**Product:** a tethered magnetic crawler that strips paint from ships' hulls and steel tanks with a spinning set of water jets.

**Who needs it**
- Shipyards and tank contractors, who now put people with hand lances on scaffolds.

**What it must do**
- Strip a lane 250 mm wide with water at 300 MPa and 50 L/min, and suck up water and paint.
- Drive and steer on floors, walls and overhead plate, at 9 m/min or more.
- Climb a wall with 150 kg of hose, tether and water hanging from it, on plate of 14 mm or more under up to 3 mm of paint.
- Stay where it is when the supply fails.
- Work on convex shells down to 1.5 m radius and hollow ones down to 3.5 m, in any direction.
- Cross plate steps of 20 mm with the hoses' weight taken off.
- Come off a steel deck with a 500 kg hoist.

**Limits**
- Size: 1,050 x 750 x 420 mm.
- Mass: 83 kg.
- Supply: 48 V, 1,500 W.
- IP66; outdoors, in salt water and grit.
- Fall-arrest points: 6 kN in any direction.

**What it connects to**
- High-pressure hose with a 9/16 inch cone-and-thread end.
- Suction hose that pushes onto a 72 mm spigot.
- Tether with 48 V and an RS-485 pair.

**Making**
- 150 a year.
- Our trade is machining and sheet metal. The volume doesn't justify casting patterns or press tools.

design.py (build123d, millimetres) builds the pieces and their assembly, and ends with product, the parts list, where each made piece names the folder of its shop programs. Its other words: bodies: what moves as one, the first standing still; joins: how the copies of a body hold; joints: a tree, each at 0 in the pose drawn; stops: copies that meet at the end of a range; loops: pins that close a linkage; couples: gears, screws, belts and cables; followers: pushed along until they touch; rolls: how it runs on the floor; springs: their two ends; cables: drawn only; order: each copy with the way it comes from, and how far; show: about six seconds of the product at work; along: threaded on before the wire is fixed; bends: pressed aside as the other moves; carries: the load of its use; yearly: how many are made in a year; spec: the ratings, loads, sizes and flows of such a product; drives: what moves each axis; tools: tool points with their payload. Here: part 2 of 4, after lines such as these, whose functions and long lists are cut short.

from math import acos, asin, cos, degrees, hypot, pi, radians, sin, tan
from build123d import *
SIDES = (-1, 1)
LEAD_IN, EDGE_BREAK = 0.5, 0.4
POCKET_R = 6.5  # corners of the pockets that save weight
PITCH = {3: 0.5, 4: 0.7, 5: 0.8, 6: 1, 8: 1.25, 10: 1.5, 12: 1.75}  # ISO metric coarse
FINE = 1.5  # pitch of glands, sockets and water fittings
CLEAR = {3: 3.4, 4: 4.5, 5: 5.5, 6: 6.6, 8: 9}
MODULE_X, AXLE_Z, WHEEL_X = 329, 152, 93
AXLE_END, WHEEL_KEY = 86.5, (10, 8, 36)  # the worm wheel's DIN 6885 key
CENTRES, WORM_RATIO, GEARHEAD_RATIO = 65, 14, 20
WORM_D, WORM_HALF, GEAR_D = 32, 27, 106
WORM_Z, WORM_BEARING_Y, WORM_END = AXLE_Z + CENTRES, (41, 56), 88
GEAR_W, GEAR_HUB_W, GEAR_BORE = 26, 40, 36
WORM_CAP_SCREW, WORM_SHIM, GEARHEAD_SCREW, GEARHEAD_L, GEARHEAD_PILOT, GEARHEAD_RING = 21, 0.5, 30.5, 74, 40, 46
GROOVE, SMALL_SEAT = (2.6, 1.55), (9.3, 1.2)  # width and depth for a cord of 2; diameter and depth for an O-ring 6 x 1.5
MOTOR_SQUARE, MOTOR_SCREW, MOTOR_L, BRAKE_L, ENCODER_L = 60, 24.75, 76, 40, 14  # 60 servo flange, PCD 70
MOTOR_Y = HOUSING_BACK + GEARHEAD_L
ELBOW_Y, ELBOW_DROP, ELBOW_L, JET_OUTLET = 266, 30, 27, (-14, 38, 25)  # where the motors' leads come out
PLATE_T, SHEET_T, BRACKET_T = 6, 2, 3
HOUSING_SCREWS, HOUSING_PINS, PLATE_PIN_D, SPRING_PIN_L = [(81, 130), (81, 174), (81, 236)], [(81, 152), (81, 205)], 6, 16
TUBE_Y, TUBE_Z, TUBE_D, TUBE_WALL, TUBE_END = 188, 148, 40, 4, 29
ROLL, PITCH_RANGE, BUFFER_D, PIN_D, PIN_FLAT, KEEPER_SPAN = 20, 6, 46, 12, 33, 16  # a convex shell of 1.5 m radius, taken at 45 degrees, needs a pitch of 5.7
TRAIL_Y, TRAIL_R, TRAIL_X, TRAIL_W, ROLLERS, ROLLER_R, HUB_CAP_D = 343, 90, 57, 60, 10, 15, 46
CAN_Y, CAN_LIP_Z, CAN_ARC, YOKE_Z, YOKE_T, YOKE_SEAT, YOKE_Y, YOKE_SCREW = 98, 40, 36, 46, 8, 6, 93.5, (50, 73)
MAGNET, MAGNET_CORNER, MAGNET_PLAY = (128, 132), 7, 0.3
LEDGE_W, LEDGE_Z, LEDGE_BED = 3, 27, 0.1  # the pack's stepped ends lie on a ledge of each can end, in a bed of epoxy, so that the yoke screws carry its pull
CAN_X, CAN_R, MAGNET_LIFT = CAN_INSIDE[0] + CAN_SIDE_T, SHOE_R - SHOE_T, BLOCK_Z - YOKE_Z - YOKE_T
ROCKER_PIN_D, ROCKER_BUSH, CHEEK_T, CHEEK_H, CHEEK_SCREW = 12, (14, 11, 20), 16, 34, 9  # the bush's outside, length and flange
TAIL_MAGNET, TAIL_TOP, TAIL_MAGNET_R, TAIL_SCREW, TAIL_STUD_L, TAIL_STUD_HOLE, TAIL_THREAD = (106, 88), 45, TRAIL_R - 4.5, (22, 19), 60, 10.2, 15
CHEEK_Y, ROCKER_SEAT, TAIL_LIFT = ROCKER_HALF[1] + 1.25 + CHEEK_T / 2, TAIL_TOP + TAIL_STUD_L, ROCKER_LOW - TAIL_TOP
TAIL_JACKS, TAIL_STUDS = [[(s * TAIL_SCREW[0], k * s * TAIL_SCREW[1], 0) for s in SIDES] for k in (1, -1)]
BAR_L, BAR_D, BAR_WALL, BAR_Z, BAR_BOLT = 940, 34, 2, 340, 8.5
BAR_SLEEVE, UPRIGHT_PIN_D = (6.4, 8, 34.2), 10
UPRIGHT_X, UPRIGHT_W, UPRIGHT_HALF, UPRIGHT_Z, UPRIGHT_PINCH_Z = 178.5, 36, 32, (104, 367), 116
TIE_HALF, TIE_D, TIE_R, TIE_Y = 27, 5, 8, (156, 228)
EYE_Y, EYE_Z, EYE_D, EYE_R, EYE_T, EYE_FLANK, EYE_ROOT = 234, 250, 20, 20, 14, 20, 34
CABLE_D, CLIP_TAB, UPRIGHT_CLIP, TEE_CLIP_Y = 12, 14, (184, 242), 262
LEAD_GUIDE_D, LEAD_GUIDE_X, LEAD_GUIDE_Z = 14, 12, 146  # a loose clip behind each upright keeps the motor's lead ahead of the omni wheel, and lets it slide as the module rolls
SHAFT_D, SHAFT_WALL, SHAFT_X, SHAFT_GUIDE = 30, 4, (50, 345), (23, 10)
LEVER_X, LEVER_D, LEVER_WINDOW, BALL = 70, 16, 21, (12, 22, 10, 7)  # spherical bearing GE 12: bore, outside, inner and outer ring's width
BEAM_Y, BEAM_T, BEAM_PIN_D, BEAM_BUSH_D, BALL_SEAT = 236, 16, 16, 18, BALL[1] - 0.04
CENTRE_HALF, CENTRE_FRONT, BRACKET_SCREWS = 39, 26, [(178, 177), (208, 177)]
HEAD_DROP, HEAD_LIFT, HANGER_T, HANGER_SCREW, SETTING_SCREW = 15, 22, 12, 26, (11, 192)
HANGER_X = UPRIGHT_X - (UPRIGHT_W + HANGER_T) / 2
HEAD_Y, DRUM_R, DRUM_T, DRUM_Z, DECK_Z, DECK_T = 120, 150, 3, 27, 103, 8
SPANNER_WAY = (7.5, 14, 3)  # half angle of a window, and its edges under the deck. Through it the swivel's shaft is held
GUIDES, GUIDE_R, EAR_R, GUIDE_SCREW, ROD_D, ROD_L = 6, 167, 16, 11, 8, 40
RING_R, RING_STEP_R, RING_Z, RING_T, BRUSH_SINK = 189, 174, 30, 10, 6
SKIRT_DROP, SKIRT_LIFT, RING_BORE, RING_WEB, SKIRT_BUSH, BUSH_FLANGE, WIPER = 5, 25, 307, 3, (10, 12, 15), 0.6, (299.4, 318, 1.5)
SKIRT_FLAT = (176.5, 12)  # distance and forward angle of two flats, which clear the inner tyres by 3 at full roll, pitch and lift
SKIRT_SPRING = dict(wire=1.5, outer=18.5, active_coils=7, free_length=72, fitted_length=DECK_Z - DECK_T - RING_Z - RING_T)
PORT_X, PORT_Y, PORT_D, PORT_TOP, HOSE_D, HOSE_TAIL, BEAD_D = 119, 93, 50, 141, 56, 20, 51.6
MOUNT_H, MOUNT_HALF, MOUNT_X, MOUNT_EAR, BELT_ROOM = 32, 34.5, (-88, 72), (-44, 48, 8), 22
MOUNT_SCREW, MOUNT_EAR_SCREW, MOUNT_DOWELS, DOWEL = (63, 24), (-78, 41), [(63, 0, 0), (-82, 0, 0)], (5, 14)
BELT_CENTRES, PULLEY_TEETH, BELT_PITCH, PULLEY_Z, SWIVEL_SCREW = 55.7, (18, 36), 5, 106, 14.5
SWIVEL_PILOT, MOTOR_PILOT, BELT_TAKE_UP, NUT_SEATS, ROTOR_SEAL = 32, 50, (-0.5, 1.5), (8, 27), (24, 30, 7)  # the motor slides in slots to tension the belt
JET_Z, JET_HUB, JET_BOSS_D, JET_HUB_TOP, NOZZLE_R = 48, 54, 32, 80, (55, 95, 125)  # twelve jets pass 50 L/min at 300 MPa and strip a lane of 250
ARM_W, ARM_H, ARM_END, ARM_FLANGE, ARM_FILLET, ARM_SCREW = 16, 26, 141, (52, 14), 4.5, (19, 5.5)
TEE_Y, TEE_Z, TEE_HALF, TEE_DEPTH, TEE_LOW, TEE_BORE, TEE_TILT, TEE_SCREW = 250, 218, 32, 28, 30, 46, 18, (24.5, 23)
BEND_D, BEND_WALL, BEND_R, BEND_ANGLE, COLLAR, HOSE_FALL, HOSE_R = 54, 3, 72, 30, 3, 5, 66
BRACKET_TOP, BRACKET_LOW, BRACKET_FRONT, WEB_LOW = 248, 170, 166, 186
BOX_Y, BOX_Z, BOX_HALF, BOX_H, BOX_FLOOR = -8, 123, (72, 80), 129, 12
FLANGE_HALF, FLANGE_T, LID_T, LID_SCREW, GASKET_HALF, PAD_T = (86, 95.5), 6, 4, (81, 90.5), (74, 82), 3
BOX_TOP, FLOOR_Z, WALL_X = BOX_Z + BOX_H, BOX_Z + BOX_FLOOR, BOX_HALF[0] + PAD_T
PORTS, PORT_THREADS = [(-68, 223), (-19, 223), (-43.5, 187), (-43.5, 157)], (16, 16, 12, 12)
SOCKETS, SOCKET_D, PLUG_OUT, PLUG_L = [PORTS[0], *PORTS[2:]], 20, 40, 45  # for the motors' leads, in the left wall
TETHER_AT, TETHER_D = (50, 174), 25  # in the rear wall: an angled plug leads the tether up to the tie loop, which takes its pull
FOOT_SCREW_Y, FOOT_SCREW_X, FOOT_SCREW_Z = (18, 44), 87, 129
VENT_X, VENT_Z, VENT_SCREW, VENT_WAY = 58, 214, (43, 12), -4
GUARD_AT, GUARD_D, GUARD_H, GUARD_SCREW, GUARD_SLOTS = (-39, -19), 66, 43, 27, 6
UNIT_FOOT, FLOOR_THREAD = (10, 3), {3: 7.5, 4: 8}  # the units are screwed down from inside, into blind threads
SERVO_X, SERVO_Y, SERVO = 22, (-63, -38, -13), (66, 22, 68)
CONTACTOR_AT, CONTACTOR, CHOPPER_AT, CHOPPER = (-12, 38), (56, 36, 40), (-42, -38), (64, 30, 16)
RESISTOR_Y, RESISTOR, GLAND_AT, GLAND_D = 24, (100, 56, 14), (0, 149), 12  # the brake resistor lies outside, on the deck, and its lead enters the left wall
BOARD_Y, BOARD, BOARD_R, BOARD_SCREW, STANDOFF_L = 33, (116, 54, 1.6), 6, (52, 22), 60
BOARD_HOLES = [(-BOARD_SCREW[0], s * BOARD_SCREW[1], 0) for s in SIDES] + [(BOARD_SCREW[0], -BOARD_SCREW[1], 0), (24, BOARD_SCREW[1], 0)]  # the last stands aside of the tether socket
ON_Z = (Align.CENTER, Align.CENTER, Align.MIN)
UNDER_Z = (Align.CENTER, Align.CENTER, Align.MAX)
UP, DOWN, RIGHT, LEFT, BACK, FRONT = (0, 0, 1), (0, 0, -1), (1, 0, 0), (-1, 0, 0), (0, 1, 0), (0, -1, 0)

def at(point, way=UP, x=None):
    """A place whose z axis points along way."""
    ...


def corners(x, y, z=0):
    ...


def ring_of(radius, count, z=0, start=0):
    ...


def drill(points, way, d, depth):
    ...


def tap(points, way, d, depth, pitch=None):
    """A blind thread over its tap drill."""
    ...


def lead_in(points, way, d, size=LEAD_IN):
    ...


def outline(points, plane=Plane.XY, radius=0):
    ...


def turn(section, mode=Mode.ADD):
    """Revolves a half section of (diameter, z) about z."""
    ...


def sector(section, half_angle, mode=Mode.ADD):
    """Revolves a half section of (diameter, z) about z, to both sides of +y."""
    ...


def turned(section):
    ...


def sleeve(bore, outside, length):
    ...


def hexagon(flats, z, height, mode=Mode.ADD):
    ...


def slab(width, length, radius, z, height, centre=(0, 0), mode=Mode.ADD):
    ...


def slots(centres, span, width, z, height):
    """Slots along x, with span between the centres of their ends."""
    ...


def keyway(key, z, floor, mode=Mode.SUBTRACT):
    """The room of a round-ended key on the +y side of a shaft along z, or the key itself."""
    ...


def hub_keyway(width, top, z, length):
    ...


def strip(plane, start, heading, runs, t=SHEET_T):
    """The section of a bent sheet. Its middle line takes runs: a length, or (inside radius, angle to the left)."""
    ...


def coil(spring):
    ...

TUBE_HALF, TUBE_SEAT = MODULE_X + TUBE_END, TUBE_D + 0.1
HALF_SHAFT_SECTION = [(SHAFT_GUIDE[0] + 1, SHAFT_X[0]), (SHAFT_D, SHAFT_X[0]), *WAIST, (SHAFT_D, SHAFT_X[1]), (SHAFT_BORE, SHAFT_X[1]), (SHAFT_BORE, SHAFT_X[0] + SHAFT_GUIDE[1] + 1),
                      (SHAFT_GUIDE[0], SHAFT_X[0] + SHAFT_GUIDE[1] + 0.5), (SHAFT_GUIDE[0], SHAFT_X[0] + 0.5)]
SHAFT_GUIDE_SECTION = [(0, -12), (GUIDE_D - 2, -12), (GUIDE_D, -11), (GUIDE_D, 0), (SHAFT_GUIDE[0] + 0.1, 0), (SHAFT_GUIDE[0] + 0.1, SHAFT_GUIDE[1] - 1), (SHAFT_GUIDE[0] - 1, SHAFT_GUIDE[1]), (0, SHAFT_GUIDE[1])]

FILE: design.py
def make_half_shaft():
    """z runs out from the middle of the machine, x back."""
    with BuildPart() as shaft:
        turn(HALF_SHAFT_SECTION)
        drill([(SHAFT_D / 2, 0, LEVER_X)], LEFT, LEVER_D, SHAFT_D)
        drill([(0, SHAFT_D / 2, MODULE_X)], FRONT, PIN_D + 0.1, SHAFT_D)
    return shaft.part


def make_shaft_guide():
    """Carries the half shaft's inner end in the cross tube."""
    return turned(SHAFT_GUIDE_SECTION)


LEVER_R, LEVER_SEATS = BEAM_Y - TUBE_Y, (LEVER_D - 0.03, BALL[0] - 0.03)
LEVER_SECTION = [(0, -14), (LEVER_SEATS[0] - 3, -14), (LEVER_SEATS[0], -12.5), (LEVER_SEATS[0], LEVER_R - BALL[2] / 2), (LEVER_SEATS[1], LEVER_R - BALL[2] / 2), (LEVER_SEATS[1], LEVER_R + 6), (LEVER_SEATS[1] - 2, LEVER_R + 7), (0, LEVER_R + 7)]


def make_pitch_lever():
    return turned(LEVER_SECTION)


def make_balance_beam():
    """z runs forward."""
    end = LEVER_X + 16
    with BuildPart() as beam:
        extrude(outline([(-end, -15), (0, -19.5), (end, -15), (end, 15), (0, 19.5), (-end, 15)], radius=14), BEAM_T / 2, both=True)
        balls = [(s * LEVER_X, 0, BEAM_T / 2) for s in SIDES]
        drill(balls, DOWN, BALL[1] - 2, BEAM_T)
        for points, d, depth in ((balls, BALL_SEAT, (BEAM_T + BALL[3]) / 2), ([(0, 0, BEAM_T / 2)], BEAM_BUSH_D, BEAM_T)):
            drill(points, DOWN, d, depth)
            lead_in(points, DOWN, d)
    return beam.part


def make_centre_block():
    """Backs the beam's pin and carries the tee's bracket; x runs back, y up from the cross tube, z across."""
    back = LEVER_R - BEAM_T / 2 - 1.3  # at full pitch the levers draw the beam 0.26 forward
    with BuildPart() as block:
        extrude(outline([(-CENTRE_FRONT, -13), (-14, -22.5), (20, -22.5), (back, -13), (back, 14), (29, 36), (-16, 36), (-CENTRE_FRONT, 20)]), CENTRE_HALF, both=True)
        drill([(0, 0, CENTRE_HALF)], DOWN, TUBE_SEAT, 2 * CENTRE_HALF)
        drill([(-CENTRE_FRONT, 0, 0)], RIGHT, BEAM_PIN_D, CENTRE_FRONT + back)
        for s in SIDES:
            lead_in([(0, 0, s * CENTRE_HALF)], (0, 0, -s), TUBE_SEAT)
            tap([(y - TUBE_Y, z - TUBE_Z, s * CENTRE_HALF) for y, z in BRACKET_SCREWS], (0, 0, -s), 6, 15)
    return block.part


BUFFER_L, BUFFER_BORE = 30, TUBE_D - 1


def make_roll_buffer():
    return sleeve(BUFFER_BORE, BUFFER_D, BUFFER_L)


SLIT, CHANNEL_W, CHANNEL_R = 2, 31, 5.5
SETTING_SLOTS = [(s * SETTING_SCREW[0], SETTING_SCREW[1] + (HEAD_LIFT - HEAD_DROP) / 2 - TUBE_Z) for s in SIDES]
EYE = (EYE_Y - TUBE_Y, EYE_Z - TUBE_Z)


def make_upright():
    """x runs back, y up from the cross tube, z across."""
    low, top, bar = UPRIGHT_Z[0] - TUBE_Z, UPRIGHT_Z[1] - TUBE_Z, BAR_Z - TUBE_Z
    half, web, slot, (back, up) = UPRIGHT_HALF, BAR_D / 2 + 3, BAR_D / 2 + 0.15, EYE
    with BuildPart() as upright:
        extrude(outline([(-half, low), (half, low), (half, top - 11), (web + 5, top), (-web, top), (-half, top - 11)]), UPRIGHT_W / 2, both=True)
        with BuildSketch():
            Circle(TUBE_SEAT / 2)
            with Locations((0, bar + 20)):
                RectangleRounded(2 * slot, 40 + 2 * slot, slot - BAR_SLEEVE[1] / 2 - 0.5)
            Rectangle(SLIT, -2 * low, align=(Align.CENTER, Align.MAX))
            with Locations(*SETTING_SLOTS):
                SlotOverall(HEAD_DROP + HEAD_LIFT + 8, 8.2, rotation=90)
        extrude(amount=UPRIGHT_W / 2, both=True, mode=Mode.SUBTRACT)
        for s in SIDES:
            lead_in([(0, 0, s * UPRIGHT_W / 2)], (0, 0, -s), TUBE_SEAT)
        for floor, way, start, end in ((-web, LEFT, 28, top + 20), (web + 5, RIGHT, bar - 40, top + 20), (6 - web, RIGHT, up + EYE_ROOT, bar - 24)):
            with BuildSketch(Plane((floor, (start + end) / 2, 0), x_dir=BACK, z_dir=way)):
                RectangleRounded(end - start, CHANNEL_W, CHANNEL_R + 1)
            extrude(amount=2 * half, mode=Mode.SUBTRACT)
        for s in SIDES:
            drill([(-web, bar, s * BAR_BOLT)], RIGHT, CLEAR[6], web)
            drill([(0, bar, s * BAR_BOLT)], RIGHT, 6, half)
            drill([(-web, top - 8, s * BAR_BOLT)], RIGHT, 4, web)
            drill([(0, top - 9, s * BAR_BOLT)], RIGHT, 7, half)
        flank = Vector(0, EYE_R).rotate(Axis.Z, -EYE_FLANK)
        root = flank.Y + (back + flank.X - half) * tan(radians(EYE_FLANK))
        with BuildSketch():
            with Locations((back, up)):
                Circle(EYE_R)
            add(outline([(half, up - root), (back + flank.X, up - flank.Y), (back + flank.X, up + flank.Y), (half, up + root)]))
        extrude(amount=EYE_T / 2, both=True)
        fillet(upright.edges().filter_by(Axis.Z).sort_by_distance((half, up, 0))[:2], 8.5)
        drill([(back, up, EYE_T / 2)], DOWN, EYE_D, EYE_T)
        for s in SIDES:
            lead_in([(back, up, s * EYE_T / 2)], (0, 0, -s), EYE_D, 1)
        drill([(half, 0, 0)], LEFT, UPRIGHT_PIN_D, 2 * half)
        tap([(UPRIGHT_CLIP[0] - TUBE_Y, UPRIGHT_CLIP[1] + CLIP_TAB - TUBE_Z, UPRIGHT_W / 2)], DOWN, 5, 9.5)
        tap([(half, LEAD_GUIDE_Z + CLIP_TAB - TUBE_Z, s * LEAD_GUIDE_X) for s in SIDES], LEFT, 5, 9.5)
        drill([(half, UPRIGHT_PINCH_Z - TUBE_Z, 0)], LEFT, 14.5, 12)
        drill([(half, UPRIGHT_PINCH_Z - TUBE_Z, 0)], LEFT, CLEAR[8], half)
        drill([(0, UPRIGHT_PINCH_Z - TUBE_Z, 0)], LEFT, 8, half)
    return upright.part


BAR_BOLTS, BAR_BORE = [s * UPRIGHT_X + k * BAR_BOLT for s in SIDES for k in SIDES], BAR_D - 2 * BAR_WALL
BAR_END = [(BAR_D, BAR_L / 2 - EDGE_BREAK), (BAR_D - 2 * EDGE_BREAK, BAR_L / 2), (BAR_BORE + 2 * EDGE_BREAK, BAR_L / 2), (BAR_BORE, BAR_L / 2 - EDGE_BREAK)]
BAR_SECTION = [*BAR_END, *[(d, -x) for d, x in BAR_END[::-1]]]


def make_handling_bar():
    with BuildPart() as bar:
        revolve(outline([(x, d / 2) for d, x in BAR_SECTION], Plane.XZ), Axis.X)
        drill([(x, -BAR_D / 2, 0) for x in BAR_BOLTS], BACK, BAR_SLEEVE[1] + 0.1, BAR_D)
        drill([(s * TIE_HALF, -BAR_D / 2, 0) for s in SIDES], BACK, TIE_D + 0.1, BAR_D)
    return bar.part


def make_tie_loop():
    leg = TIE_Y[1] - TIE_Y[0]
    with BuildPart() as loop:
        with BuildLine() as path:
            FilletPolyline((-TIE_HALF, leg), (-TIE_HALF, 0), (TIE_HALF, 0), (TIE_HALF, leg), radius=TIE_R)
        with BuildSketch(Plane((-TIE_HALF, leg, 0), z_dir=FRONT)):
            Circle(TIE_D / 2)
        sweep(path=path.line)
    return loop.part


def make_head_hanger():
    """Straddles the cross tube, which keeps it square; x runs back, y up from the tube, z across."""
    low, screw, half = DECK_Z - TUBE_Z, SETTING_SCREW[1] - TUBE_Z, UPRIGHT_HALF
    with BuildPart() as hanger:
        with BuildSketch():
            add(outline([(-half, low), (half, low), (half, screw - 2), (half - 12, screw + 10), (12 - half, screw + 10), (-half, screw - 2)]))
            with Locations((0, low)):
                SlotCenterToCenter(2 * (HEAD_DROP + 0.5 - low), TUBE_D + 0.2, rotation=90, mode=Mode.SUBTRACT)
        extrude(amount=HANGER_T / 2, both=True)
        drill([(s * SETTING_SCREW[0], screw, HANGER_T / 2) for s in SIDES], DOWN, 8, HANGER_T)
        tap([(s * HANGER_SCREW, low, 0) for s in SIDES], BACK, 6, 14)
    return hanger.part


# Blasting head; its pieces stand about the rotor's axis

GUIDE_SCREWS = [Vector(GUIDE_R, s * GUIDE_SCREW).rotate(Axis.Z, 360 * k / GUIDES) for k in range(GUIDES) for s in SIDES]
FOOT_SCREWS = [(s * FOOT_SCREW_X, y - HEAD_Y, 0) for s in SIDES for y in FOOT_SCREW_Y]
RESISTOR_SCREWS = [(s * (RESISTOR[0] + UNIT_FOOT[0]) / 2, RESISTOR_Y - HEAD_Y, 0) for s in SIDES]
HEAD_SCREWS = [(s * HANGER_X, TUBE_Y - HEAD_Y + k * HANGER_SCREW, 0) for s in SIDES for k in SIDES]
MOUNT_SCREWS, EAR_SCREWS = [[(x, s * y, 0) for s in SIDES] for x, y in (MOUNT_SCREW, MOUNT_EAR_SCREW)]
JET_MOTOR_SCREWS = [(x - BELT_CENTRES, y, 0) for x, y, _ in corners(MOTOR_SCREW, MOTOR_SCREW)]


DECK_POCKET_R, DECK_POCKET_Y, DECK_POCKET_DEEP, DECK_RIB = 141, 50, 4.5, 10  # two pockets in the ceiling, behind the swivel


def make_shroud_deck():
    with BuildPart() as deck:
        with BuildSketch() as plan:
            Circle(DRUM_R)
            with PolarLocations(GUIDE_R - EAR_R, GUIDES):
                SlotCenterToCenter(2 * EAR_R, 2 * EAR_R)
            with Locations((0, TUBE_Y - HEAD_Y)):
                RectangleRounded(2 * HANGER_X + HANGER_T - 1, 2 * UPRIGHT_HALF + 4, 4)
            fillet(plan.vertices().filter_by(lambda v: abs(hypot(v.X, v.Y) - DRUM_R) < 0.01), 5)
        extrude(amount=DECK_T)
        with BuildSketch() as pockets:
            Circle(DECK_POCKET_R)
            split(bisect_by=Plane((0, DECK_POCKET_Y, 0), z_dir=BACK))
            Rectangle(DECK_RIB, 2 * DRUM_R, mode=Mode.SUBTRACT)
            fillet(pockets.vertices(), 8.5)
        extrude(amount=DECK_POCKET_DEEP, mode=Mode.SUBTRACT)
        drill([(0, 0, 0)], UP, ROTOR_SEAL[0], DECK_T)
        drill([(0, 0, 0)], UP, *ROTOR_SEAL[1:])  # seat of the shaft seal
        lead_in([(0, 0, 0)], UP, ROTOR_SEAL[1])
        drill([(s * PORT_X, PORT_Y - HEAD_Y, 0) for s in SIDES], UP, PORT_D + 0.1, DECK_T)
        drill(ring_of(GUIDE_R, GUIDES), UP, 12.5, DECK_T)
        drill(GUIDE_SCREWS, UP, 3, DECK_T)
        drill(FOOT_SCREWS, UP, 5, DECK_T)
        drill(RESISTOR_SCREWS, UP, 4, DECK_T)
        drill(MOUNT_DOWELS, UP, DOWEL[0], DECK_T)
        drill(MOUNT_SCREWS + EAR_SCREWS, UP, 6, DECK_T)
        drill(HEAD_SCREWS, UP, CLEAR[6], DECK_T)
    return deck.part


DRUM_H, DRUM_D = DECK_Z - DECK_T - DRUM_Z, (2 * (DRUM_R - DRUM_T), 2 * DRUM_R)


def band(inside, outside, low, high):
    return [(inside, low), (outside, low), (outside, high), (inside, high)]


def make_shroud_drum():
    with BuildPart() as drum:
        turn(band(*DRUM_D, 0, DRUM_H))
        sector(band(DRUM_D[0] - 2, DRUM_D[1] + 2, DRUM_H - SPANNER_WAY[1], DRUM_H - SPANNER_WAY[2]), SPANNER_WAY[0], Mode.SUBTRACT)
    return drum.part


def hose_tail(end):
    """The barb at the end of a spigot, for a hose of bore 50."""
    return [(PORT_D, end - 6), (BEAD_D, end - 6), (BEAD_D, end - 4), (PORT_D - 1, end)]


PORT_BORE, PORT_L = 44, PORT_TOP - DECK_Z + DECK_T
PORT_SECTION = [(PORT_BORE, 0), (PORT_D, 0), *hose_tail(PORT_L), (PORT_BORE, PORT_L)]


def make_suction_port():
    return turned(PORT_SECTION)


WEB_Z = RING_Z + RING_T - RING_WEB
ROD_SEAT_Z = WEB_Z - BUSH_FLANGE - SKIRT_DROP + ROD_L
POST_LOW, POST_SEAT, POST_FLANGE, POST_THREAD = RING_Z + RING_T + BUSH_FLANGE + SKIRT_LIFT - DECK_Z, ROD_SEAT_Z - DECK_Z, 10, 13
POST_SECTION = [(ROD_D, POST_LOW), (11.6, POST_LOW), (12, POST_LOW + 0.5), (12, 0), (2 * EAR_R, 0), (2 * EAR_R, POST_FLANGE - 1), (2 * EAR_R - 2, POST_FLANGE), (14, POST_FLANGE), (14, 13), (9, 15.5), (0, 15.5),
                (0, POST_SEAT), (ROD_D, POST_SEAT)]


def make_guide_post():
    """Holds a guide rod, and stops the skirt's lift."""
    with BuildPart() as post:
        turn(POST_SECTION)
        tap([(0, 0, POST_SEAT)], UP, 6, POST_THREAD)
        drill([(0, s * GUIDE_SCREW, 0) for s in SIDES], UP, CLEAR[3], POST_FLANGE)
    return post.part


RING_BEVEL, RING_STEP, ROD_ROOM = 8, 2, 17


def skirt_flats(inset=0):
    """Takes away what lies beyond the two flats."""
    distance, angle = SKIRT_FLAT
    with Locations(*[Rot(0, 0, a) * Pos(distance - inset, 0, 0) for a in (-angle, 180 + angle)]):
        Box(RING_R, 2 * RING_R, 2 * RING_Z, align=(Align.MIN, Align.CENTER, Align.CENTER), mode=Mode.SUBTRACT)


def make_skirt_ring():
    brim, rebate = RING_T - RING_STEP, RING_T - WIPER[2]
    with BuildPart() as ring:
        turn([(RING_BORE, 0), (2 * RING_R, 0), (2 * RING_R, brim - RING_BEVEL * tan(radians(30))), (2 * (RING_R - RING_BEVEL), brim), (2 * RING_STEP_R + 6, brim), (2 * RING_STEP_R + 6, RING_T),
              (WIPER[1] + 0.6, RING_T), (WIPER[1] + 0.6, rebate), (RING_BORE, rebate)])
        skirt_flats()
        drill(ring_of(GUIDE_R, GUIDES), UP, SKIRT_BUSH[1], RING_T)
        drill(ring_of(GUIDE_R, GUIDES), UP, ROD_ROOM, RING_T - RING_WEB)
        drill(ring_of(GUIDE_R, GUIDES, 0, 30), UP, CLEAR[4], RING_T)
        drill(ring_of(GUIDE_R, GUIDES, RING_T, 30), DOWN, 8, BRUSH_SINK)
    return ring.part


def make_skirt_wiper():
    return sleeve(*WIPER)


def make_skirt_spring():
    return coil(SKIRT_SPRING)


SLOT_SPAN, NUT_SLOT, DOWEL_SEAT = BELT_TAKE_UP[1] - BELT_TAKE_UP[0], 8.2, (DOWEL[0] + 0.05, 9)
SLOT_X = -BELT_CENTRES - sum(BELT_TAKE_UP) / 2
MOTOR_SLOTS = [(x + SLOT_X, y) for x, y, _ in corners(MOTOR_SCREW, MOTOR_SCREW)]


def make_swivel_mount():
    """Carries swivel and jet motor, and guards the belt between them."""
    (left, right), (ear_x, ear_y, ear_t) = MOUNT_X, MOUNT_EAR
    with BuildPart() as mount:
        half = [(left, ear_y), (ear_x, ear_y), (ear_x, MOUNT_HALF), (right, MOUNT_HALF)]
        extrude(outline([*[(x, -y) for x, y in half], *half[::-1]], radius=6.5), ear_t)
        slab(right - left, 2 * MOUNT_HALF, 6.5, 0, MOUNT_H, (sum(MOUNT_X) / 2, 0))
        slab(BELT_CENTRES + 52, 2 * MOUNT_HALF - 6, 20, 0, BELT_ROOM, (6 - BELT_CENTRES / 2, 0), Mode.SUBTRACT)
        drill([(0, 0, 0)], UP, SWIVEL_PILOT, MOUNT_H)
        lead_in([(0, 0, MOUNT_H)], DOWN, SWIVEL_PILOT)
        slots([(SLOT_X, 0)], SLOT_SPAN, MOTOR_PILOT + 0.2, BELT_ROOM - 0.5, MOUNT_H)
        slots(MOTOR_SLOTS, SLOT_SPAN, CLEAR[5], 0, MOUNT_H)
        for pair, seat in zip((MOTOR_SLOTS[:2], MOTOR_SLOTS[2:]), NUT_SEATS):
            slots(pair, SLOT_SPAN + 1.2, NUT_SLOT, 0, seat)  # keeps the nuts from turning
        drill(corners(SWIVEL_SCREW, SWIVEL_SCREW), UP, CLEAR[5], MOUNT_H)
        drill(MOUNT_SCREWS + EAR_SCREWS, UP, CLEAR[6], MOUNT_H)
        drill(MOUNT_DOWELS[:1], UP, *DOWEL_SEAT)
        slots(MOUNT_DOWELS[1:], 1, DOWEL_SEAT[0], 0, DOWEL_SEAT[1])  # the second dowel only clocks it
    return mount.part


# No two bores cross. The arms' feeds leave a ball-ended chamber in the hub, with 520 MPa of tension at their edges;
# the nozzles' feeds are ovals that lie across the water way, with 700. Where round bores cross, it would be 900 to 1000.
WATER_D, WATER_STEP = (5, 4.8), 86
CHAMBER_D, CHAMBER_DEEP, HUB_FEED, FEED_AIM = 6, 5.8, 2.5, 19  # the ball's middle lies this deep under the seat; a feed meets its arm's axis at this radius
FEED_SPOT = (3, 6)  # diameter and depth of the spot face on which a feed's drill starts
NOZZLE_SEAT, NOZZLE_FEED = (4.5, 0.8), (4.4, 2.5, 12.2)  # diameter and depth; length, width and depth from the arm's face
SEAL_PILOT, SEAL_CONE, HUB_HEX, ARM_WEEP = (12, 2.6), 9, (27, 6), 1.5
SHAFT_THREAD, SEAT_D, SEAT_ANGLE, WEEP_D = 17, 10, 60, 2
SEAT_Z = JET_HUB_TOP - SHAFT_THREAD - 2 * FINE
ARM_ROOT, ARM_CLEAR, PLUG_THREAD, NOZZLE_THREAD, NOZZLE_PITCH = JET_HUB / 2, 8.4, 9, 6, 0.75
ARM_SCREWS = [(ARM_ROOT, s * ARM_SCREW[0], s * ARM_SCREW[1]) for s in SIDES]  # set diagonally, so that those of two arms pass each other in the hub
NOZZLES, ARM_WAYS = [(r, 0, -ARM_H / 2) for r in NOZZLE_R], (RIGHT, BACK, LEFT, FRONT)
CHAMBER = Vector(0, 0, SEAT_Z - CHAMBER_DEEP - JET_Z)
FEED_WAYS, FEED_L = [(Vector(way) * FEED_AIM - CHAMBER).normalized() for way in ARM_WAYS], FEED_AIM + 4
WEEP_HOLES = [*[(r, ARM_W / 2, NOZZLE_THREAD + 0.6 - ARM_H / 2) for r in NOZZLE_R], (ARM_END - PLUG_THREAD - PITCH[8], ARM_W / 2, 0)]


def cone_length(d, tip=0):
    return (d - tip) / 2 / tan(radians(SEAT_ANGLE / 2))


def seal_seat(point, way):
    """The pilot and the 60 degree seat for one end of a double-cone seal."""
    drill([point], way, *SEAL_PILOT)
    with Locations(at(Vector(point) + Vector(way) * SEAL_PILOT[1], way)):
        Cone(SEAL_CONE / 2, 0, cone_length(SEAL_CONE), align=ON_Z, mode=Mode.SUBTRACT)


def make_jet_hub():
    """The swivel's shaft seals on a cone, and a weep hole vents its thread. A socket on the hexagon tightens it to 80 N m."""
    top, seat = JET_HUB_TOP - JET_Z, SEAT_Z - JET_Z
    with BuildPart() as hub:
        slab(JET_HUB, JET_HUB, 1, -ARM_H / 2, ARM_H)
        Cylinder(JET_BOSS_D / 2, top, align=ON_Z)
        hexagon(HUB_HEX[0], -ARM_H / 2, -HUB_HEX[1])
        tap([(0, 0, top)], DOWN, 16, SHAFT_THREAD, FINE)
        turn([(0, seat), (SEAT_D, seat), (0, seat - cone_length(SEAT_D))], Mode.SUBTRACT)
        with BuildSketch(Plane.XZ.rotated((0, 0, 45))), Locations((0, (top + CHAMBER.Z) / 2)):
            SlotCenterToCenter(top - CHAMBER.Z, CHAMBER_D, rotation=90)
            Rectangle(CHAMBER_D, 2 * top, align=(Align.MAX, Align.CENTER), mode=Mode.SUBTRACT)
        revolve(axis=Axis.Z, mode=Mode.SUBTRACT)
        drill([(0, 0, seat + FINE)], RIGHT, WEEP_D, JET_BOSS_D)
        for k, way in enumerate(ARM_WAYS):
            for size in (FEED_SPOT, (HUB_FEED, FEED_L - 1.5)):
                drill([CHAMBER + FEED_WAYS[k] * FEED_L], tuple(-FEED_WAYS[k]), *size)
            seal_seat(Vector(way) * ARM_ROOT, tuple(-Vector(way)))
            tap([Vector(p).rotate(Axis.Z, 90 * k) for p in ARM_SCREWS], tuple(-Vector(way)), 8, 13)
    return hub.part

def make_jet_arm():
    """x runs out from the rotor's axis. The seal's cones centre it on the hub, and weep holes vent the threads of plug and nozzles."""
    neck, (flange, arm) = ARM_ROOT + ARM_FLANGE[1], (ARM_FLANGE[0] / 2, ARM_W / 2)
    with BuildPart() as part:
        extrude(outline([(ARM_ROOT, -flange), (neck, -flange), (neck, -arm), (ARM_END, -arm), (ARM_END, arm), (neck, arm), (neck, flange), (ARM_ROOT, flange)]), ARM_H / 2, both=True)
        fillet(part.edges().filter_by(Axis.Z).sort_by_distance((neck, 0, 0))[:2], ARM_FILLET)
        drill(ARM_SCREWS, RIGHT, ARM_CLEAR, ARM_FLANGE[1])
        seal_seat((ARM_ROOT, 0, 0), RIGHT)
        drill([(ARM_ROOT, 0, 0)], RIGHT, WATER_D[0], WATER_STEP - ARM_ROOT)
        drill([(ARM_END, 0, 0)], LEFT, WATER_D[1], ARM_END - WATER_STEP)
        tap([(ARM_END, 0, 0)], LEFT, 8, PLUG_THREAD)
        tap(NOZZLES, UP, 6, NOZZLE_THREAD, NOZZLE_PITCH)
        drill(NOZZLES, UP, NOZZLE_SEAT[0], NOZZLE_THREAD + 2 * NOZZLE_PITCH + NOZZLE_SEAT[1])
        with BuildSketch(Plane.XY.offset(-ARM_H / 2)), Locations(*[(r, 0) for r in NOZZLE_R]):
            SlotOverall(*NOZZLE_FEED[:2], rotation=90)
        extrude(amount=NOZZLE_FEED[2], mode=Mode.SUBTRACT)
        drill(WEEP_HOLES, FRONT, ARM_WEEP, arm)
    return part.part


# Vacuum junction

OUTLET = (0, cos(radians(TEE_TILT)), sin(radians(TEE_TILT)))
OUTLET_FACE = 33


def make_tee_block():
    """x runs back, y up, z across."""
    with BuildPart() as tee:
        rear = lambda y: (OUTLET_FACE - y * OUTLET[2]) / OUTLET[1]
        extrude(outline([(-TEE_DEPTH, -TEE_LOW), (rear(-24) - 6, -TEE_LOW), (rear(-24), -24), (rear(40), 40), (4, 40), (-8, 34), (-TEE_DEPTH + 4, 34), (-TEE_DEPTH, 30)]), TEE_HALF, both=True)
        fillet(tee.edges().filter_by(Axis.Z).sort_by_distance((-8, 34, 0))[0], 12)
        drill([(0, 0, TEE_HALF)], DOWN, TEE_BORE, 2 * TEE_HALF)
        with Locations(Plane((0, 0, 0), z_dir=(OUTLET[1], OUTLET[2], 0))):
            Cylinder(TEE_BORE / 2 - 1, 2 * OUTLET_FACE, align=ON_Z, mode=Mode.SUBTRACT)
        tap([(-TEE_DEPTH, b, a) for a, b, _ in corners(*TEE_SCREW)], RIGHT, 5, 10.5)
        tap([(TEE_CLIP_Y + CLIP_TAB - TEE_Y, -TEE_LOW, 0)], BACK, 5, 9.5)
    return tee.part


TEE_ARM_L = COLLAR + HOSE_TAIL
TEE_ARM_SECTION = [(TEE_BORE, 0), (BEND_D, 0), (BEND_D, COLLAR), (PORT_D, COLLAR), *hose_tail(TEE_ARM_L), (TEE_BORE, TEE_ARM_L)]


def make_tee_arm():
    return turned(TEE_ARM_SECTION)


UNION_BORE, UNION_FLATS, UNION_HEX, UNION_TAIL_D, UNION_BARB, UNION_L = TEE_BORE - 2, 85, (12, 46), 72, 83, 92
UNION_SECTION = [(UNION_BORE, 0), (58, 0), (58, 10), (68, 10), (68, UNION_HEX[0]), (UNION_FLATS - 1, UNION_HEX[0]), (99, UNION_HEX[0] + 4), (99, UNION_HEX[1] - 4), (UNION_FLATS - 1, UNION_HEX[1]),
                 (UNION_TAIL_D, UNION_HEX[1]), (UNION_TAIL_D, UNION_BARB), (76, UNION_BARB), (76, UNION_L - 1), (74, UNION_L), (68, UNION_L), (68, 36), (UNION_BORE, 16)]


def make_vacuum_union():
    """Is welded to the tee's outlet; its barbed tail takes the suction hose from the ground."""
    with BuildPart() as union:
        turn(UNION_SECTION)
        hexagon(UNION_FLATS, 0, UNION_L, Mode.INTERSECT)
    return union.part


BRACKET_Y = TEE_Y - TEE_DEPTH
GUSSET = [(-2 * BRACKET_T, BRACKET_TOP), (-2 * BRACKET_T - 3, BRACKET_TOP), (BRACKET_FRONT - BRACKET_Y, BRACKET_LOW + 10), (BRACKET_FRONT - BRACKET_Y, BRACKET_LOW), (-2 * BRACKET_T, BRACKET_LOW)]
BRACKET_WINDOW = (32, 30)


def make_tee_bracket():
    """Its back lies at y = 0; the gussets are screwed flat to the ends of the centre block."""
    t = BRACKET_T
    with BuildPart() as bracket:
        web = strip(Plane.XY.offset(WEB_LOW), (-CENTRE_HALF - t / 2, -2 * t), 90, [(t, -90), 2 * (CENTRE_HALF - t), (t, -90)], t)
        extrude(web, BRACKET_TOP - WEB_LOW, dir=UP)
        for s in SIDES:
            extrude(outline(GUSSET, Plane.YZ.offset(s * CENTRE_HALF)), t, dir=(s, 0, 0))
            drill([(s * CENTRE_HALF, y - BRACKET_Y, z) for y, z in BRACKET_SCREWS], (s, 0, 0), CLEAR[6], t)
        with BuildSketch(Plane.XZ), Locations((0, TEE_Z)):
            RectangleRounded(*BRACKET_WINDOW, 2)
        extrude(amount=t, mode=Mode.SUBTRACT)
        drill([(a, 0, TEE_Z + b) for a, b, _ in corners(*TEE_SCREW)], FRONT, CLEAR[5], t)
    return bracket.part


# Control box; its pieces stand about the middle of its floor

LID_SCREWS = [(i * LID_SCREW[0], j * LID_SCREW[1], 0) for i in (-1, 0, 1) for j in (-1, 0, 1) if i or j]
UNITS = [*[(SERVO, Pos(SERVO_X, y - BOX_Y)) for y in SERVO_Y], (CONTACTOR, Pos(CONTACTOR_AT[0], CONTACTOR_AT[1] - BOX_Y)), (CHOPPER, Pos(CHOPPER_AT[0], CHOPPER_AT[1] - BOX_Y) * Rot(0, 0, 90))]
UNIT_SCREWS = [tuple((place * Pos(s * (size[0] + UNIT_FOOT[0]) / 2, 0, BOX_FLOOR)).position) for size, place in UNITS for s in SIDES]
STANDOFFS = [(x, y + BOARD_Y - BOX_Y, BOX_FLOOR) for x, y, _ in BOARD_HOLES]
GUARD_SCREWS = [(x + GUARD_AT[0], y + GUARD_AT[1] - BOX_Y, 0) for x, y, _ in corners(GUARD_SCREW, GUARD_SCREW)]
GASKET_R = 14
FLOOR_POCKETS, FLOOR_POCKET_DEEP = [((22, -32), 64, 86), ((-12, 46), 54, 58), ((-58, -32), 20, 86), ((43, 50), 26, 50)], 8  # under the floor, between its threads


def make_control_box():
    (x, y), neck = BOX_HALF, BOX_H - FLANGE_T
    with BuildPart() as box:
        Box(2 * x, 2 * y, neck, align=ON_Z)
        slab(2 * FLANGE_HALF[0], 2 * FLANGE_HALF[1], 4, neck, FLANGE_T)
        stem = PORTS[2][0] - BOX_Y
        with BuildSketch(Plane.YZ) as pad:
            add(outline([(-y, 88), (stem - 15, 88), (stem - 15, 20), (stem + 15, 20), (stem + 15, 88), (4, 88), (4, neck), (20, neck), (20, neck + 1), (-y, neck + 1)]))
            fillet(pad.vertices().filter_by(lambda v: -y < v.X < 20 and v.Y <= neck), 6.5)
        extrude(amount=WALL_X, both=True)
        gland = (-WALL_X, GLAND_AT[0] - BOX_Y, GLAND_AT[1] - BOX_Z)
        with Locations(at(gland, RIGHT)):
            Cylinder(GLAND_D - 1, PAD_T, align=ON_Z)
        slab(2 * x - 8, 2 * y - 12, 11, BOX_H, BOX_FLOOR - BOX_H, (0, -2), Mode.SUBTRACT)
        for centre, width, length in FLOOR_POCKETS:
            slab(width, length, POCKET_R, 0, FLOOR_POCKET_DEEP, centre, Mode.SUBTRACT)
        with BuildSketch(Plane.XY.offset(BOX_H)):
            for s, mode in ((1, Mode.ADD), (-1, Mode.SUBTRACT)):
                RectangleRounded(2 * GASKET_HALF[0] + s * GROOVE[0], 2 * GASKET_HALF[1] + s * GROOVE[0], GASKET_R + s * GROOVE[0] / 2, mode=mode)
        extrude(amount=-GROOVE[1], mode=Mode.SUBTRACT)
        drill([(a, b, neck) for a, b, _ in LID_SCREWS], UP, 3, FLANGE_T)
        for s, ports, sizes in ((-1, SOCKETS, [SOCKET_D] * len(SOCKETS)), (1, PORTS, PORT_THREADS)):
            for (port_y, port_z), d in zip(ports, sizes):
                drill([(s * WALL_X, port_y - BOX_Y, port_z - BOX_Z)], (-s, 0, 0), d, 12)
            tap([(s * x, foot - BOX_Y, FOOT_SCREW_Z - BOX_Z) for foot in FOOT_SCREW_Y], (-s, 0, 0), 5, 10)
        drill([gland], RIGHT, GLAND_D, 12)
        drill([(VENT_SCREW[0], y, VENT_Z - BOX_Z + s * VENT_SCREW[1]) for s in SIDES], FRONT, 4, 8)
        drill([(VENT_X + VENT_WAY, y, VENT_Z - BOX_Z)], FRONT, 5.5, 8)
        drill([(TETHER_AT[0], y, TETHER_AT[1] - BOX_Z)], FRONT, TETHER_D, 12)
        tap(UNIT_SCREWS, DOWN, 4, FLOOR_THREAD[4])
        tap(STANDOFFS, DOWN, 3, FLOOR_THREAD[3])
    return box.part


LAMP_HOLE, SINK = 22.5, 1.7


def make_box_lid():
    with BuildPart() as lid:
        slab(2 * FLANGE_HALF[0], 2 * FLANGE_HALF[1], 4, 0, LID_T)
        drill(LID_SCREWS, UP, CLEAR[3], LID_T)
        lead_in([(x, y, LID_T) for x, y, _ in LID_SCREWS], DOWN, CLEAR[3], SINK)
        drill(GUARD_SCREWS, UP, 3, LID_T)
        drill([(GUARD_AT[0], GUARD_AT[1] - BOX_Y, 0)], UP, LAMP_HOLE, LID_T)  # 22 mm panel fitting
    return lid.part


GUARD_FOOT = 6


def make_light_guard():
    with BuildPart() as guard:
        Cylinder(GUARD_D / 2, GUARD_H, align=ON_Z)
        fillet(guard.edges().sort_by(Axis.Z)[-1], 15)
        for x, y, _ in corners(GUARD_SCREW - 5, GUARD_SCREW - 5):
            slab(20, 20, 4, 0, GUARD_FOOT, (x, y))
        with BuildPart(mode=Mode.SUBTRACT) as room:
            Cylinder(GUARD_D / 2 - 3, GUARD_H - 3, align=ON_Z)
            fillet(room.edges().sort_by(Axis.Z)[-1], 12)
        with Locations((0, 0, 16)), PolarLocations(14, GUARD_SLOTS, 30):
            Box(GUARD_D, 1.4, GUARD_H, align=(Align.MIN, Align.CENTER, Align.MIN), mode=Mode.SUBTRACT)
        for size in ((22, 2 * GUARD_D), (2 * GUARD_D, 22)):
            Box(*size, GUARD_FOOT - 1, align=ON_Z, mode=Mode.SUBTRACT)
        drill([(0, 0, GUARD_H)], DOWN, 5, 5)
        drill(corners(GUARD_SCREW, GUARD_SCREW), UP, CLEAR[3], GUARD_FOOT)
        drill(corners(GUARD_SCREW, GUARD_SCREW, GUARD_FOOT), UP, 12.5, GUARD_H)  # flutes for the driver
    return guard.part


FOOT_HALF, FOOT_H, FOOT_W, FOOT_R = 23, 35, 24, 5


def make_box_foot():
    """x runs out from the box's wall."""
    t, half = BRACKET_T, (FOOT_SCREW_Y[1] - FOOT_SCREW_Y[0]) / 2
    with BuildPart() as foot:
        extrude(strip(Plane.XZ, (t / 2, FOOT_H), -90, [FOOT_H - 2 * t, (t, 90), FOOT_W - 2 * t], t), FOOT_HALF, both=True)
        ends = foot.edges().filter_by(lambda e: abs(e.length - t) < 0.01)
        fillet(ends.group_by(Axis.Z)[-1] + ends.group_by(Axis.X)[-1], FOOT_R)
        drill([(0, s * half, FOOT_SCREW_Z - DECK_Z) for s in SIDES], RIGHT, CLEAR[5], t)
        drill([(FOOT_SCREW_X - BOX_HALF[0], s * half, 0) for s in SIDES], UP, CLEAR[5] + 0.5, t)
    return foot.part


VENT_T, VENT_FACE = 18, BOX_HALF[0] - VENT_X


def make_vent_block():
    """Lets the sealed box breathe through a membrane; z runs back from the box's wall."""
    with BuildPart() as block:
        slab(36, 40, 2, 0, VENT_T, (VENT_FACE - 18, 0))
        tap([(VENT_FACE, 0, VENT_T / 2)], LEFT, 12, 14, FINE)
        drill([(VENT_WAY, 0, 0)], UP, 5.5, VENT_T / 2)
        drill([(VENT_WAY, 0, 0)], UP, *SMALL_SEAT)
        drill([(VENT_SCREW[0] - VENT_X, s * VENT_SCREW[1], 0) for s in SIDES], UP, CLEAR[4], VENT_T)
    return block.part


def make_controller_board():
    with BuildPart() as board:
        slab(*BOARD[:2], BOARD_R, 0, BOARD[2])
        drill(BOARD_HOLES, UP, 3.2, BOARD[2])
    return board.part


# Bought parts

def make_cap_screw(d, length):
    head, key = {3: (5.5, 2.5), 4: (7, 3), 5: (8.5, 4), 6: (10, 5), 8: (13, 6)}[d]
    with BuildPart() as screw:
        turn([(0, -length), (d - 0.8, -length), (d, 0.4 - length), (d, 0), (head, 0), (head, 0.9 * d), (0.9 * head, d), (0, d)])
        hexagon(key, d, -0.55 * d, Mode.SUBTRACT)
    return screw.part


def make_button_screw(d, length):
    head, key = {3: (5.7, 2), 4: (7.6, 2.5), 5: (9.5, 3), 6: (10.5, 4), 8: (14, 5)}[d]
    high = 0.55 * d
    with BuildPart() as screw:
        turn([(0, -length), (d - 0.8, -length), (d, 0.4 - length), (d, 0), (head, 0), (head, 0.15 * high), (0.85 * head, 0.55 * high), (1.25 * key, high), (0, high)])
        hexagon(key, high, -0.6 * high, Mode.SUBTRACT)
    return screw.part


def make_countersunk_screw(d, length):
    head, key = {3: (6.7, 2), 5: (11.2, 3), 8: (17.9, 5)}[d]
    with BuildPart() as screw:
        turn([(0, -length), (d, -length), (d, (d - head) / 2), (head, 0), (0, 0)])
        hexagon(key, 0, -0.44 * d, Mode.SUBTRACT)
    return screw.part


def make_plug_screw(d, length):
    with BuildPart() as screw:
        Cylinder(d / 2, length, align=UNDER_Z)
        hexagon(d / 2, 0, -0.39 * length, Mode.SUBTRACT)
    return screw.part


def make_shoulder_screw(d, length, thread, thread_l, head, high):
    """The shoulder's end, which seats, lies at z = 0."""
    with BuildPart() as screw:
        turn([(0, -thread_l), (thread, -thread_l), (thread, 0), (d, 0), (d, length), (head, length), (head, length + high), (0, length + high)])
        hexagon(d / 2, length + high, -0.6 * high, Mode.SUBTRACT)
    return screw.part


def make_nut(d, flats, height):
    with BuildPart() as nut:
        hexagon(flats, 0, height)
        drill([(0, 0, 0)], UP, d, height)
    return nut.part


def make_worm():
    """Drawn at its pitch diameter; the gearhead's shaft is keyed into its tail."""
    end = lambda s: [(d, s * z) for d, z in [(WORM_D, WORM_HALF), (23, WORM_HALF), (23, 37), (31, 37), (31, WORM_BEARING_Y[0]), (25.02, WORM_BEARING_Y[0]), (25.02, WORM_BEARING_Y[1] - 1), (24.6, WORM_BEARING_Y[1])]]
    with BuildPart() as worm:
        turn([(0, -WORM_BEARING_Y[1]), *end(-1)[::-1], *end(1), (24.6, WORM_END), (15, WORM_END), (14, WORM_END - 0.5), (14, 60), (0, 60)])
        keyway((5, 8, 34), WORM_END - 7, 5)
    return worm.part


THROAT_R = WORM_D / 2 + 0.3


def make_worm_wheel():
    """A bronze rim on an iron hub; its throat wraps the worm, so that the teeth bear along a line."""
    side = lambda s: [(d, s * z) for d, z in [(GEAR_D, GEAR_W / 2), (82, GEAR_W / 2), (78, 6), (54, 6), (54, GEAR_HUB_W / 2), (GEAR_BORE + 1, GEAR_HUB_W / 2), (GEAR_BORE, GEAR_HUB_W / 2 - 0.5)]]
    with BuildPart() as wheel:
        turn([*side(-1)[::-1], *side(1)])
        Torus(CENTRES, THROAT_R, mode=Mode.SUBTRACT)
        hub_keyway(WHEEL_KEY[0], 21.3, -GEAR_HUB_W / 2, GEAR_HUB_W)
    return wheel.part


def make_ball_ring(inner):
    """The inner or the outer ring of a spherical bearing; its liner is left as a gap."""
    with BuildPart() as ring:
        if inner:
            Sphere(8.75)
            turn(band(BALL[0], BALL[1], -BALL[2] / 2, BALL[2] / 2), Mode.INTERSECT)
        else:
            Cylinder(BALL[1] / 2, BALL[3])
            Sphere(9, mode=Mode.SUBTRACT)
    return ring.part


BEAM_GRIP, ROCKER_GRIP = BEAM_Y + BEAM_T / 2 + 0.2 - TUBE_Y + CENTRE_FRONT, 2 * CHEEK_Y + CHEEK_T + 0.2
E_CLIPS = {BEAM_PIN_D: (12, 23, 1.3), ROCKER_PIN_D: (9, 18.5, 1.1)}  # DIN 6799, by the pin: groove, outside and thickness


def make_clevis_pin(size, head, grip, length):
    d, (groove, _, t) = size - 0.03, E_CLIPS[size]
    return turned([(0, -4.5), (head - 2, -4.5), (head, -3.5), (head, 0), (d, 0), (d, grip), (groove, grip), (groove, grip + t + 0.05), (d, grip + t + 0.05), (d, length - 2), (d - 2, length), (0, length)])


def make_e_clip(size):
    groove, outside, t = E_CLIPS[size]
    with BuildPart() as clip:
        turn(band(groove, outside, 0, t))
        Box(outside, 0.865 * groove, t, align=(Align.MIN, Align.CENTER, Align.MIN), mode=Mode.SUBTRACT)
    return clip.part


def make_flanged_bush(bore, outside, length, flange):
    return turned([(bore + 0.03, -length), (outside + 0.04, -length), (outside + 0.04, 0), (flange, 0), (flange, 1), (bore + 0.03, 1)])


def make_skirt_bush():
    """Slit, so that it clips into its hole."""
    bore, outside, flange = SKIRT_BUSH
    with BuildPart() as bush:
        turn([(bore, -BUSH_FLANGE), (flange, -BUSH_FLANGE), (flange, 0), (outside, 0), (outside, RING_WEB), (flange, RING_WEB), (flange, RING_WEB + BUSH_FLANGE), (bore, RING_WEB + BUSH_FLANGE)])
        Box(flange, 1.5, 4 * RING_WEB, align=(Align.MIN, Align.CENTER, Align.CENTER), mode=Mode.SUBTRACT)
    return bush.part


def make_drum_bung():
    """z = 0 is the drum's top; the suction draws the flange onto the drum."""
    angle, low, high = SPANNER_WAY
    with BuildPart() as bung:
        sector(band(DRUM_D[0] - 3, DRUM_D[1], -low - 0.2, 0.2 - high), angle + 0.1)
        sector(band(DRUM_D[1], DRUM_D[1] + 4, -low - 2, 2 - high), angle + 0.8)
    return bung.part


def make_cone_seal():
    """Drawn as the arm's screws have crushed it, by 0.1 at each cone; the water presses its thin lips into their seats."""
    collar, tip = SEAL_PILOT[1] - 0.1, 6.5
    half = [(SEAL_PILOT[0] - 0.25, collar), (SEAL_CONE, collar), (SEAL_CONE, SEAL_PILOT[1]), (tip, SEAL_PILOT[1] + cone_length(SEAL_CONE, tip)), (WATER_D[0], SEAL_PILOT[1] + cone_length(SEAL_CONE, tip))]
    return turned([*[(d, -z) for d, z in half[::-1]], *half])


def make_key(key):
    with BuildPart() as part:
        keyway(key, 0, 0, Mode.ADD)
    return part.part


def make_tube_plug():
    ribs = [point for z in (-10, -6, -2) for point in ((30, z - 1), (TUBE_D - 2 * TUBE_WALL + 0.06, z), (TUBE_D - 2 * TUBE_WALL + 0.06, z + 0.8), (30, z + 0.8))]
    return turned([(0, 0), (27, 0), (27, -11), *ribs, (30, 0), (TUBE_D - 1, 0), (TUBE_D - 1, 1.5), (TUBE_D - 3, 2.5), (0, 2.5)])


def make_pitch_pin():
    """The thread in its lower end holds the keeper, and draws the pin out."""
    return turned([(0, 12), (6, 12), (6, 0), (PIN_D - 2.4, 0), (PIN_D, 1.2), (PIN_D, 63.8), (PIN_D - 2.4, 65), (0, 65)])


def make_o_ring(bore, cord):
    with BuildPart() as ring:
        Torus((bore + cord) / 2, cord / 2)
    return ring.part


def make_lip_seal(bore, outside, width):
    return turned([(bore, 0), (outside, 0), (outside, width), (outside - 3, width), (outside - 3, 2), (bore + 5, 2), (bore + 4, width - 2), (bore, width - 2), (bore, width - 3), (bore + 1.5, 2.5), (bore, 1)])


def motor_block(z, length):
    """A 60 square with its corners relieved for the flange screws."""
    with BuildSketch(Plane.XY.offset(z)) as square:
        Rectangle(MOTOR_SQUARE, MOTOR_SQUARE)
        with Locations(*corners(MOTOR_SQUARE / 2, MOTOR_SQUARE / 2)):
            RectangleRounded(21, 21, 5, mode=Mode.SUBTRACT)
    extrude(square.sketch, length)


def make_motor_stator(outlet=False):
    """The flange's face lies at z = 0 and the shaft points to -z."""
    with BuildPart() as stator:
        slab(MOTOR_SQUARE, MOTOR_SQUARE, 3, 0, 6)
        motor_block(6, MOTOR_L - 6)
        Cylinder(MOTOR_PILOT / 2 - 0.02, 3, align=UNDER_Z)
        turn([(0, -3), (15.1, -3), (15.1, 11), (35, 11), (35, MOTOR_L - 11), (15.1, MOTOR_L - 11), (15.1, MOTOR_L), (0, MOTOR_L)], Mode.SUBTRACT)
        drill(corners(MOTOR_SCREW, MOTOR_SCREW), UP, CLEAR[5], 6)
        if outlet:
            slab(24, 18, 2, JET_OUTLET[2] - 8, 16, (JET_OUTLET[0] + 12, JET_OUTLET[1] - 1))
    return stator.part


def make_motor_rotor(tail):
    with BuildPart() as rotor:
        turn([(0, -29), (13.98, -29), (13.98, -3), (15, -3), (15, 13), (34, 13), (34, MOTOR_L - 13), (15, MOTOR_L - 13), (15, MOTOR_L), (10, MOTOR_L), (10, MOTOR_L + tail), (0, MOTOR_L + tail)])
        keyway((5, 5, 18), -18, 4, Mode.ADD)
    return rotor.part


BRAKE_PORT = (0, -MOTOR_SQUARE / 2, ELBOW_Y - MOTOR_Y - MOTOR_L)


def make_motor_brake():
    with BuildPart() as brake:
        motor_block(0, BRAKE_L)
        drill([(0, 0, 0)], UP, 10.2, BRAKE_L)
        drill([BRAKE_PORT], BACK, 20, 7)
    return brake.part


def make_motor_encoder(length, depth):
    with BuildPart() as encoder:
        motor_block(0, length)
        drill([(0, 0, 0)], UP, 10.2, depth)
    return encoder.part


def elbow(section, out, length):
    """A turned body on z, with a leg for the cable along x."""
    turn([*section, (24, out + 8), (16, out + 12), (0, out + 12)])
    with Locations(at((0, 0, out), RIGHT)):
        add(turned([(0, 0), (22, 0), (22, length - 6), (16, length), (0, length)]))


def make_lead_elbow():
    with BuildPart() as gland:
        elbow([(0, -6), (20, -6), (20, 0), (24, 0)], ELBOW_DROP, ELBOW_L)
    return gland.part


def make_motor_plug():
    """Drawn on its socket, whose flange lies at z = 0."""
    with BuildPart() as plug:
        elbow([(0, 18), (23, 18), (23, 7), (27, 7), (27, 25), (24, 27)], PLUG_OUT, PLUG_L)
    return plug.part


def make_motor_socket():
    return turned([(0, -10), (17, -10), (17, -8), (SOCKET_D, -8), (SOCKET_D, 0), (26, 0), (26, 4), (23, 4), (23, 18), (0, 18)])


def make_gearhead_case():
    with BuildPart() as case:
        slab(72, 72, 4, 0, 8)
        Cylinder(30, GEARHEAD_L, align=ON_Z)
        Cylinder(GEARHEAD_PILOT / 2 - 0.01, 3, align=UNDER_Z)
        slab(MOTOR_SQUARE, MOTOR_SQUARE, 5, GEARHEAD_L - 14, 14)
        turn([(0, -3), (17.1, -3), (17.1, 16), (48, 16), (48, 44), (34, 44), (34, GEARHEAD_L - 3.5), (50, GEARHEAD_L - 3.5), (50, GEARHEAD_L), (0, GEARHEAD_L)], Mode.SUBTRACT)
        drill(corners(GEARHEAD_SCREW, GEARHEAD_SCREW), UP, CLEAR[5], 8)
        drill(corners(MOTOR_SCREW, MOTOR_SCREW, GEARHEAD_L), DOWN, 5, 14)
    return case.part


def make_gearhead_output():
    with BuildPart() as carrier:
        turn([(0, -30), (14.01, -30), (14.01, -3), (17, -3), (17, 17), (46, 17), (46, 41), (8.2, 41), (8.2, 26), (0, 26)])
        keyway((4.96, 5, 20), -16, 4, Mode.ADD)
    return carrier.part


def make_gearhead_input():
    with BuildPart() as sun:
        turn([(0, 27), (8, 27), (8, 42), (30, 42), (30, GEARHEAD_L - 5), (13.98, GEARHEAD_L - 5), (13.98, 44), (0, 44)])
        hub_keyway(5, 9.3, 44, GEARHEAD_L)
    return sun.part


def make_omni_wheel():
    """Two rows of ribbed rollers between rounded forks; z = 0 is the face toward the module."""
    row, centre, seat, half, rib = TRAIL_W / 2, TRAIL_R - ROLLER_R, 41.98, 15, 2.6
    crown = lambda z: 2 * ((TRAIL_R**2 - z * z) ** 0.5 - centre)
    grooves = [point for k in range(-5, 5) for z in [(k + 0.5) * rib] for point in ((crown(z - 0.5), z - 0.5), (crown(z) - 1.6, z), (crown(z + 0.5), z + 0.5))]
    roller = turned([(0, -half - 2), (8, -half - 2), (8, -half), (crown(half), -half), *grooves[:15], (crown(0), 0), *grooves[15:], (crown(half), half), (8, half), (8, half + 2), (0, half + 2)])
    with BuildPart() as wheel:
        turn([(seat, 0), (56, 0), (62, 3), (136, 6), (136, row - 6), (70, row - 2), (70, row + 2), (136, row + 6), (136, TRAIL_W - 6), (62, TRAIL_W - 3), (56, TRAIL_W), (seat, TRAIL_W), (seat, TRAIL_W - 12),
              (36, TRAIL_W - 12), (36, 12), (seat, 12)])
        for k in (0, 1):
            with Locations((0, 0, 4 + k * (TRAIL_W - 8))), PolarLocations(48, ROLLERS, (k + 1) * 180 / ROLLERS), GridLocations(1, 6, 1, 2):
                Box(38, 2, 6)
            with Locations((0, 0, row * (k + 0.5))):
                Torus(centre, ROLLER_R - 2.5)
                with PolarLocations(centre, ROLLERS, k * 180 / ROLLERS):
                    Box(2 * ROLLER_R + 2, 2 * half + 1.6, row, mode=Mode.SUBTRACT)
        for k in (0, 1):
            with Locations((0, 0, row * (k + 0.5))), PolarLocations(centre, ROLLERS, k * 180 / ROLLERS):
                add(roller, rotation=(90, 0, 0))
    return wheel.part


def make_tail_magnet():
    """Seven blocks, set as in the magnet pack, between a steel back of 6 and a stainless case of 0.5; four tapped stainless bosses stand through the back. It hangs from z = 0."""
    with BuildPart() as magnet:
        Box(*TAIL_MAGNET, TAIL_TOP, align=UNDER_Z)
        with Locations(at((0, 0, TRAIL_R - TAIL_TOP), RIGHT)):
            Cylinder(TAIL_MAGNET_R, TAIL_MAGNET[0], mode=Mode.INTERSECT)
        drill(TAIL_JACKS + TAIL_STUDS, DOWN, 8, TAIL_THREAD)
        drill([(x, y, -TAIL_THREAD) for x, y, _ in TAIL_JACKS], DOWN, CLEAR[8], TAIL_TOP)
    return magnet.part


def make_magnet_pack():
    """Seven equal blocks across the module, which come bonded and on a keeper; the origin lies on the axle.
    Their field turns by 45 degrees from block to block: the second points at the steel, the fourth at the second, the sixth away from the steel."""
    with BuildPart() as pack:
        slab(*MAGNET, MAGNET_CORNER, YOKE_Z - AXLE_Z, -YOKE_Z)
        Cylinder(CAN_R - 0.2, MAGNET[0] + 2, rotation=(0, 90, 0), mode=Mode.INTERSECT)
        with Locations(*[(0, s * MAGNET[1] / 2, LEDGE_Z + LEDGE_BED - AXLE_Z) for s in SIDES]):
            Box(MAGNET[0], 2 * LEDGE_W, LEDGE_Z, align=UNDER_Z, mode=Mode.SUBTRACT)
    return pack.part


def make_spring_pin(d):
    """As it sits in its hole, with its outer end at z = 0; free, it is 0.5 larger."""
    with BuildPart() as pin:
        turn([(0.6 * d, -SPRING_PIN_L), (d - 1, -SPRING_PIN_L), (d + 0.04, 1.2 - SPRING_PIN_L), (d + 0.04, -1.2), (d - 1, 0), (0.6 * d, 0)])
        Box(d, 1, SPRING_PIN_L, align=(Align.MIN, Align.CENTER, Align.MAX), mode=Mode.SUBTRACT)
    return pin.part


def make_cable_clip(d):
    """Stands on z = 0, with its cable along x."""
    with BuildPart() as clip:
        slab(12, CLIP_TAB + 6, 1, 0, 2, (0, CLIP_TAB / 2 + 3))
        with Locations(at((0, 0, d / 2 + 1), RIGHT)):
            Cylinder(d / 2 + 1, 12)
            Cylinder(d / 2, 12, mode=Mode.SUBTRACT)
        drill([(0, CLIP_TAB, 0)], UP, CLEAR[5], 2)
    return clip.part


def make_brush():
    with BuildPart() as brush:
        turn(band(RING_BORE + 3, 2 * RING_R - 3, 0, RING_Z))
        skirt_flats(0.3)
        with BuildPart(mode=Mode.SUBTRACT):
            Cylinder(RING_R - 12, RING_Z - 8, align=ON_Z)
            skirt_flats(5.3)
        drill(ring_of(GUIDE_R, GUIDES, RING_Z, 30), DOWN, 4, 8)
        drill(ring_of(GUIDE_R, GUIDES, RING_Z), DOWN, ROD_ROOM, 8)
    return brush.part


SWIVEL_H, INLET_TOP = 100, 128
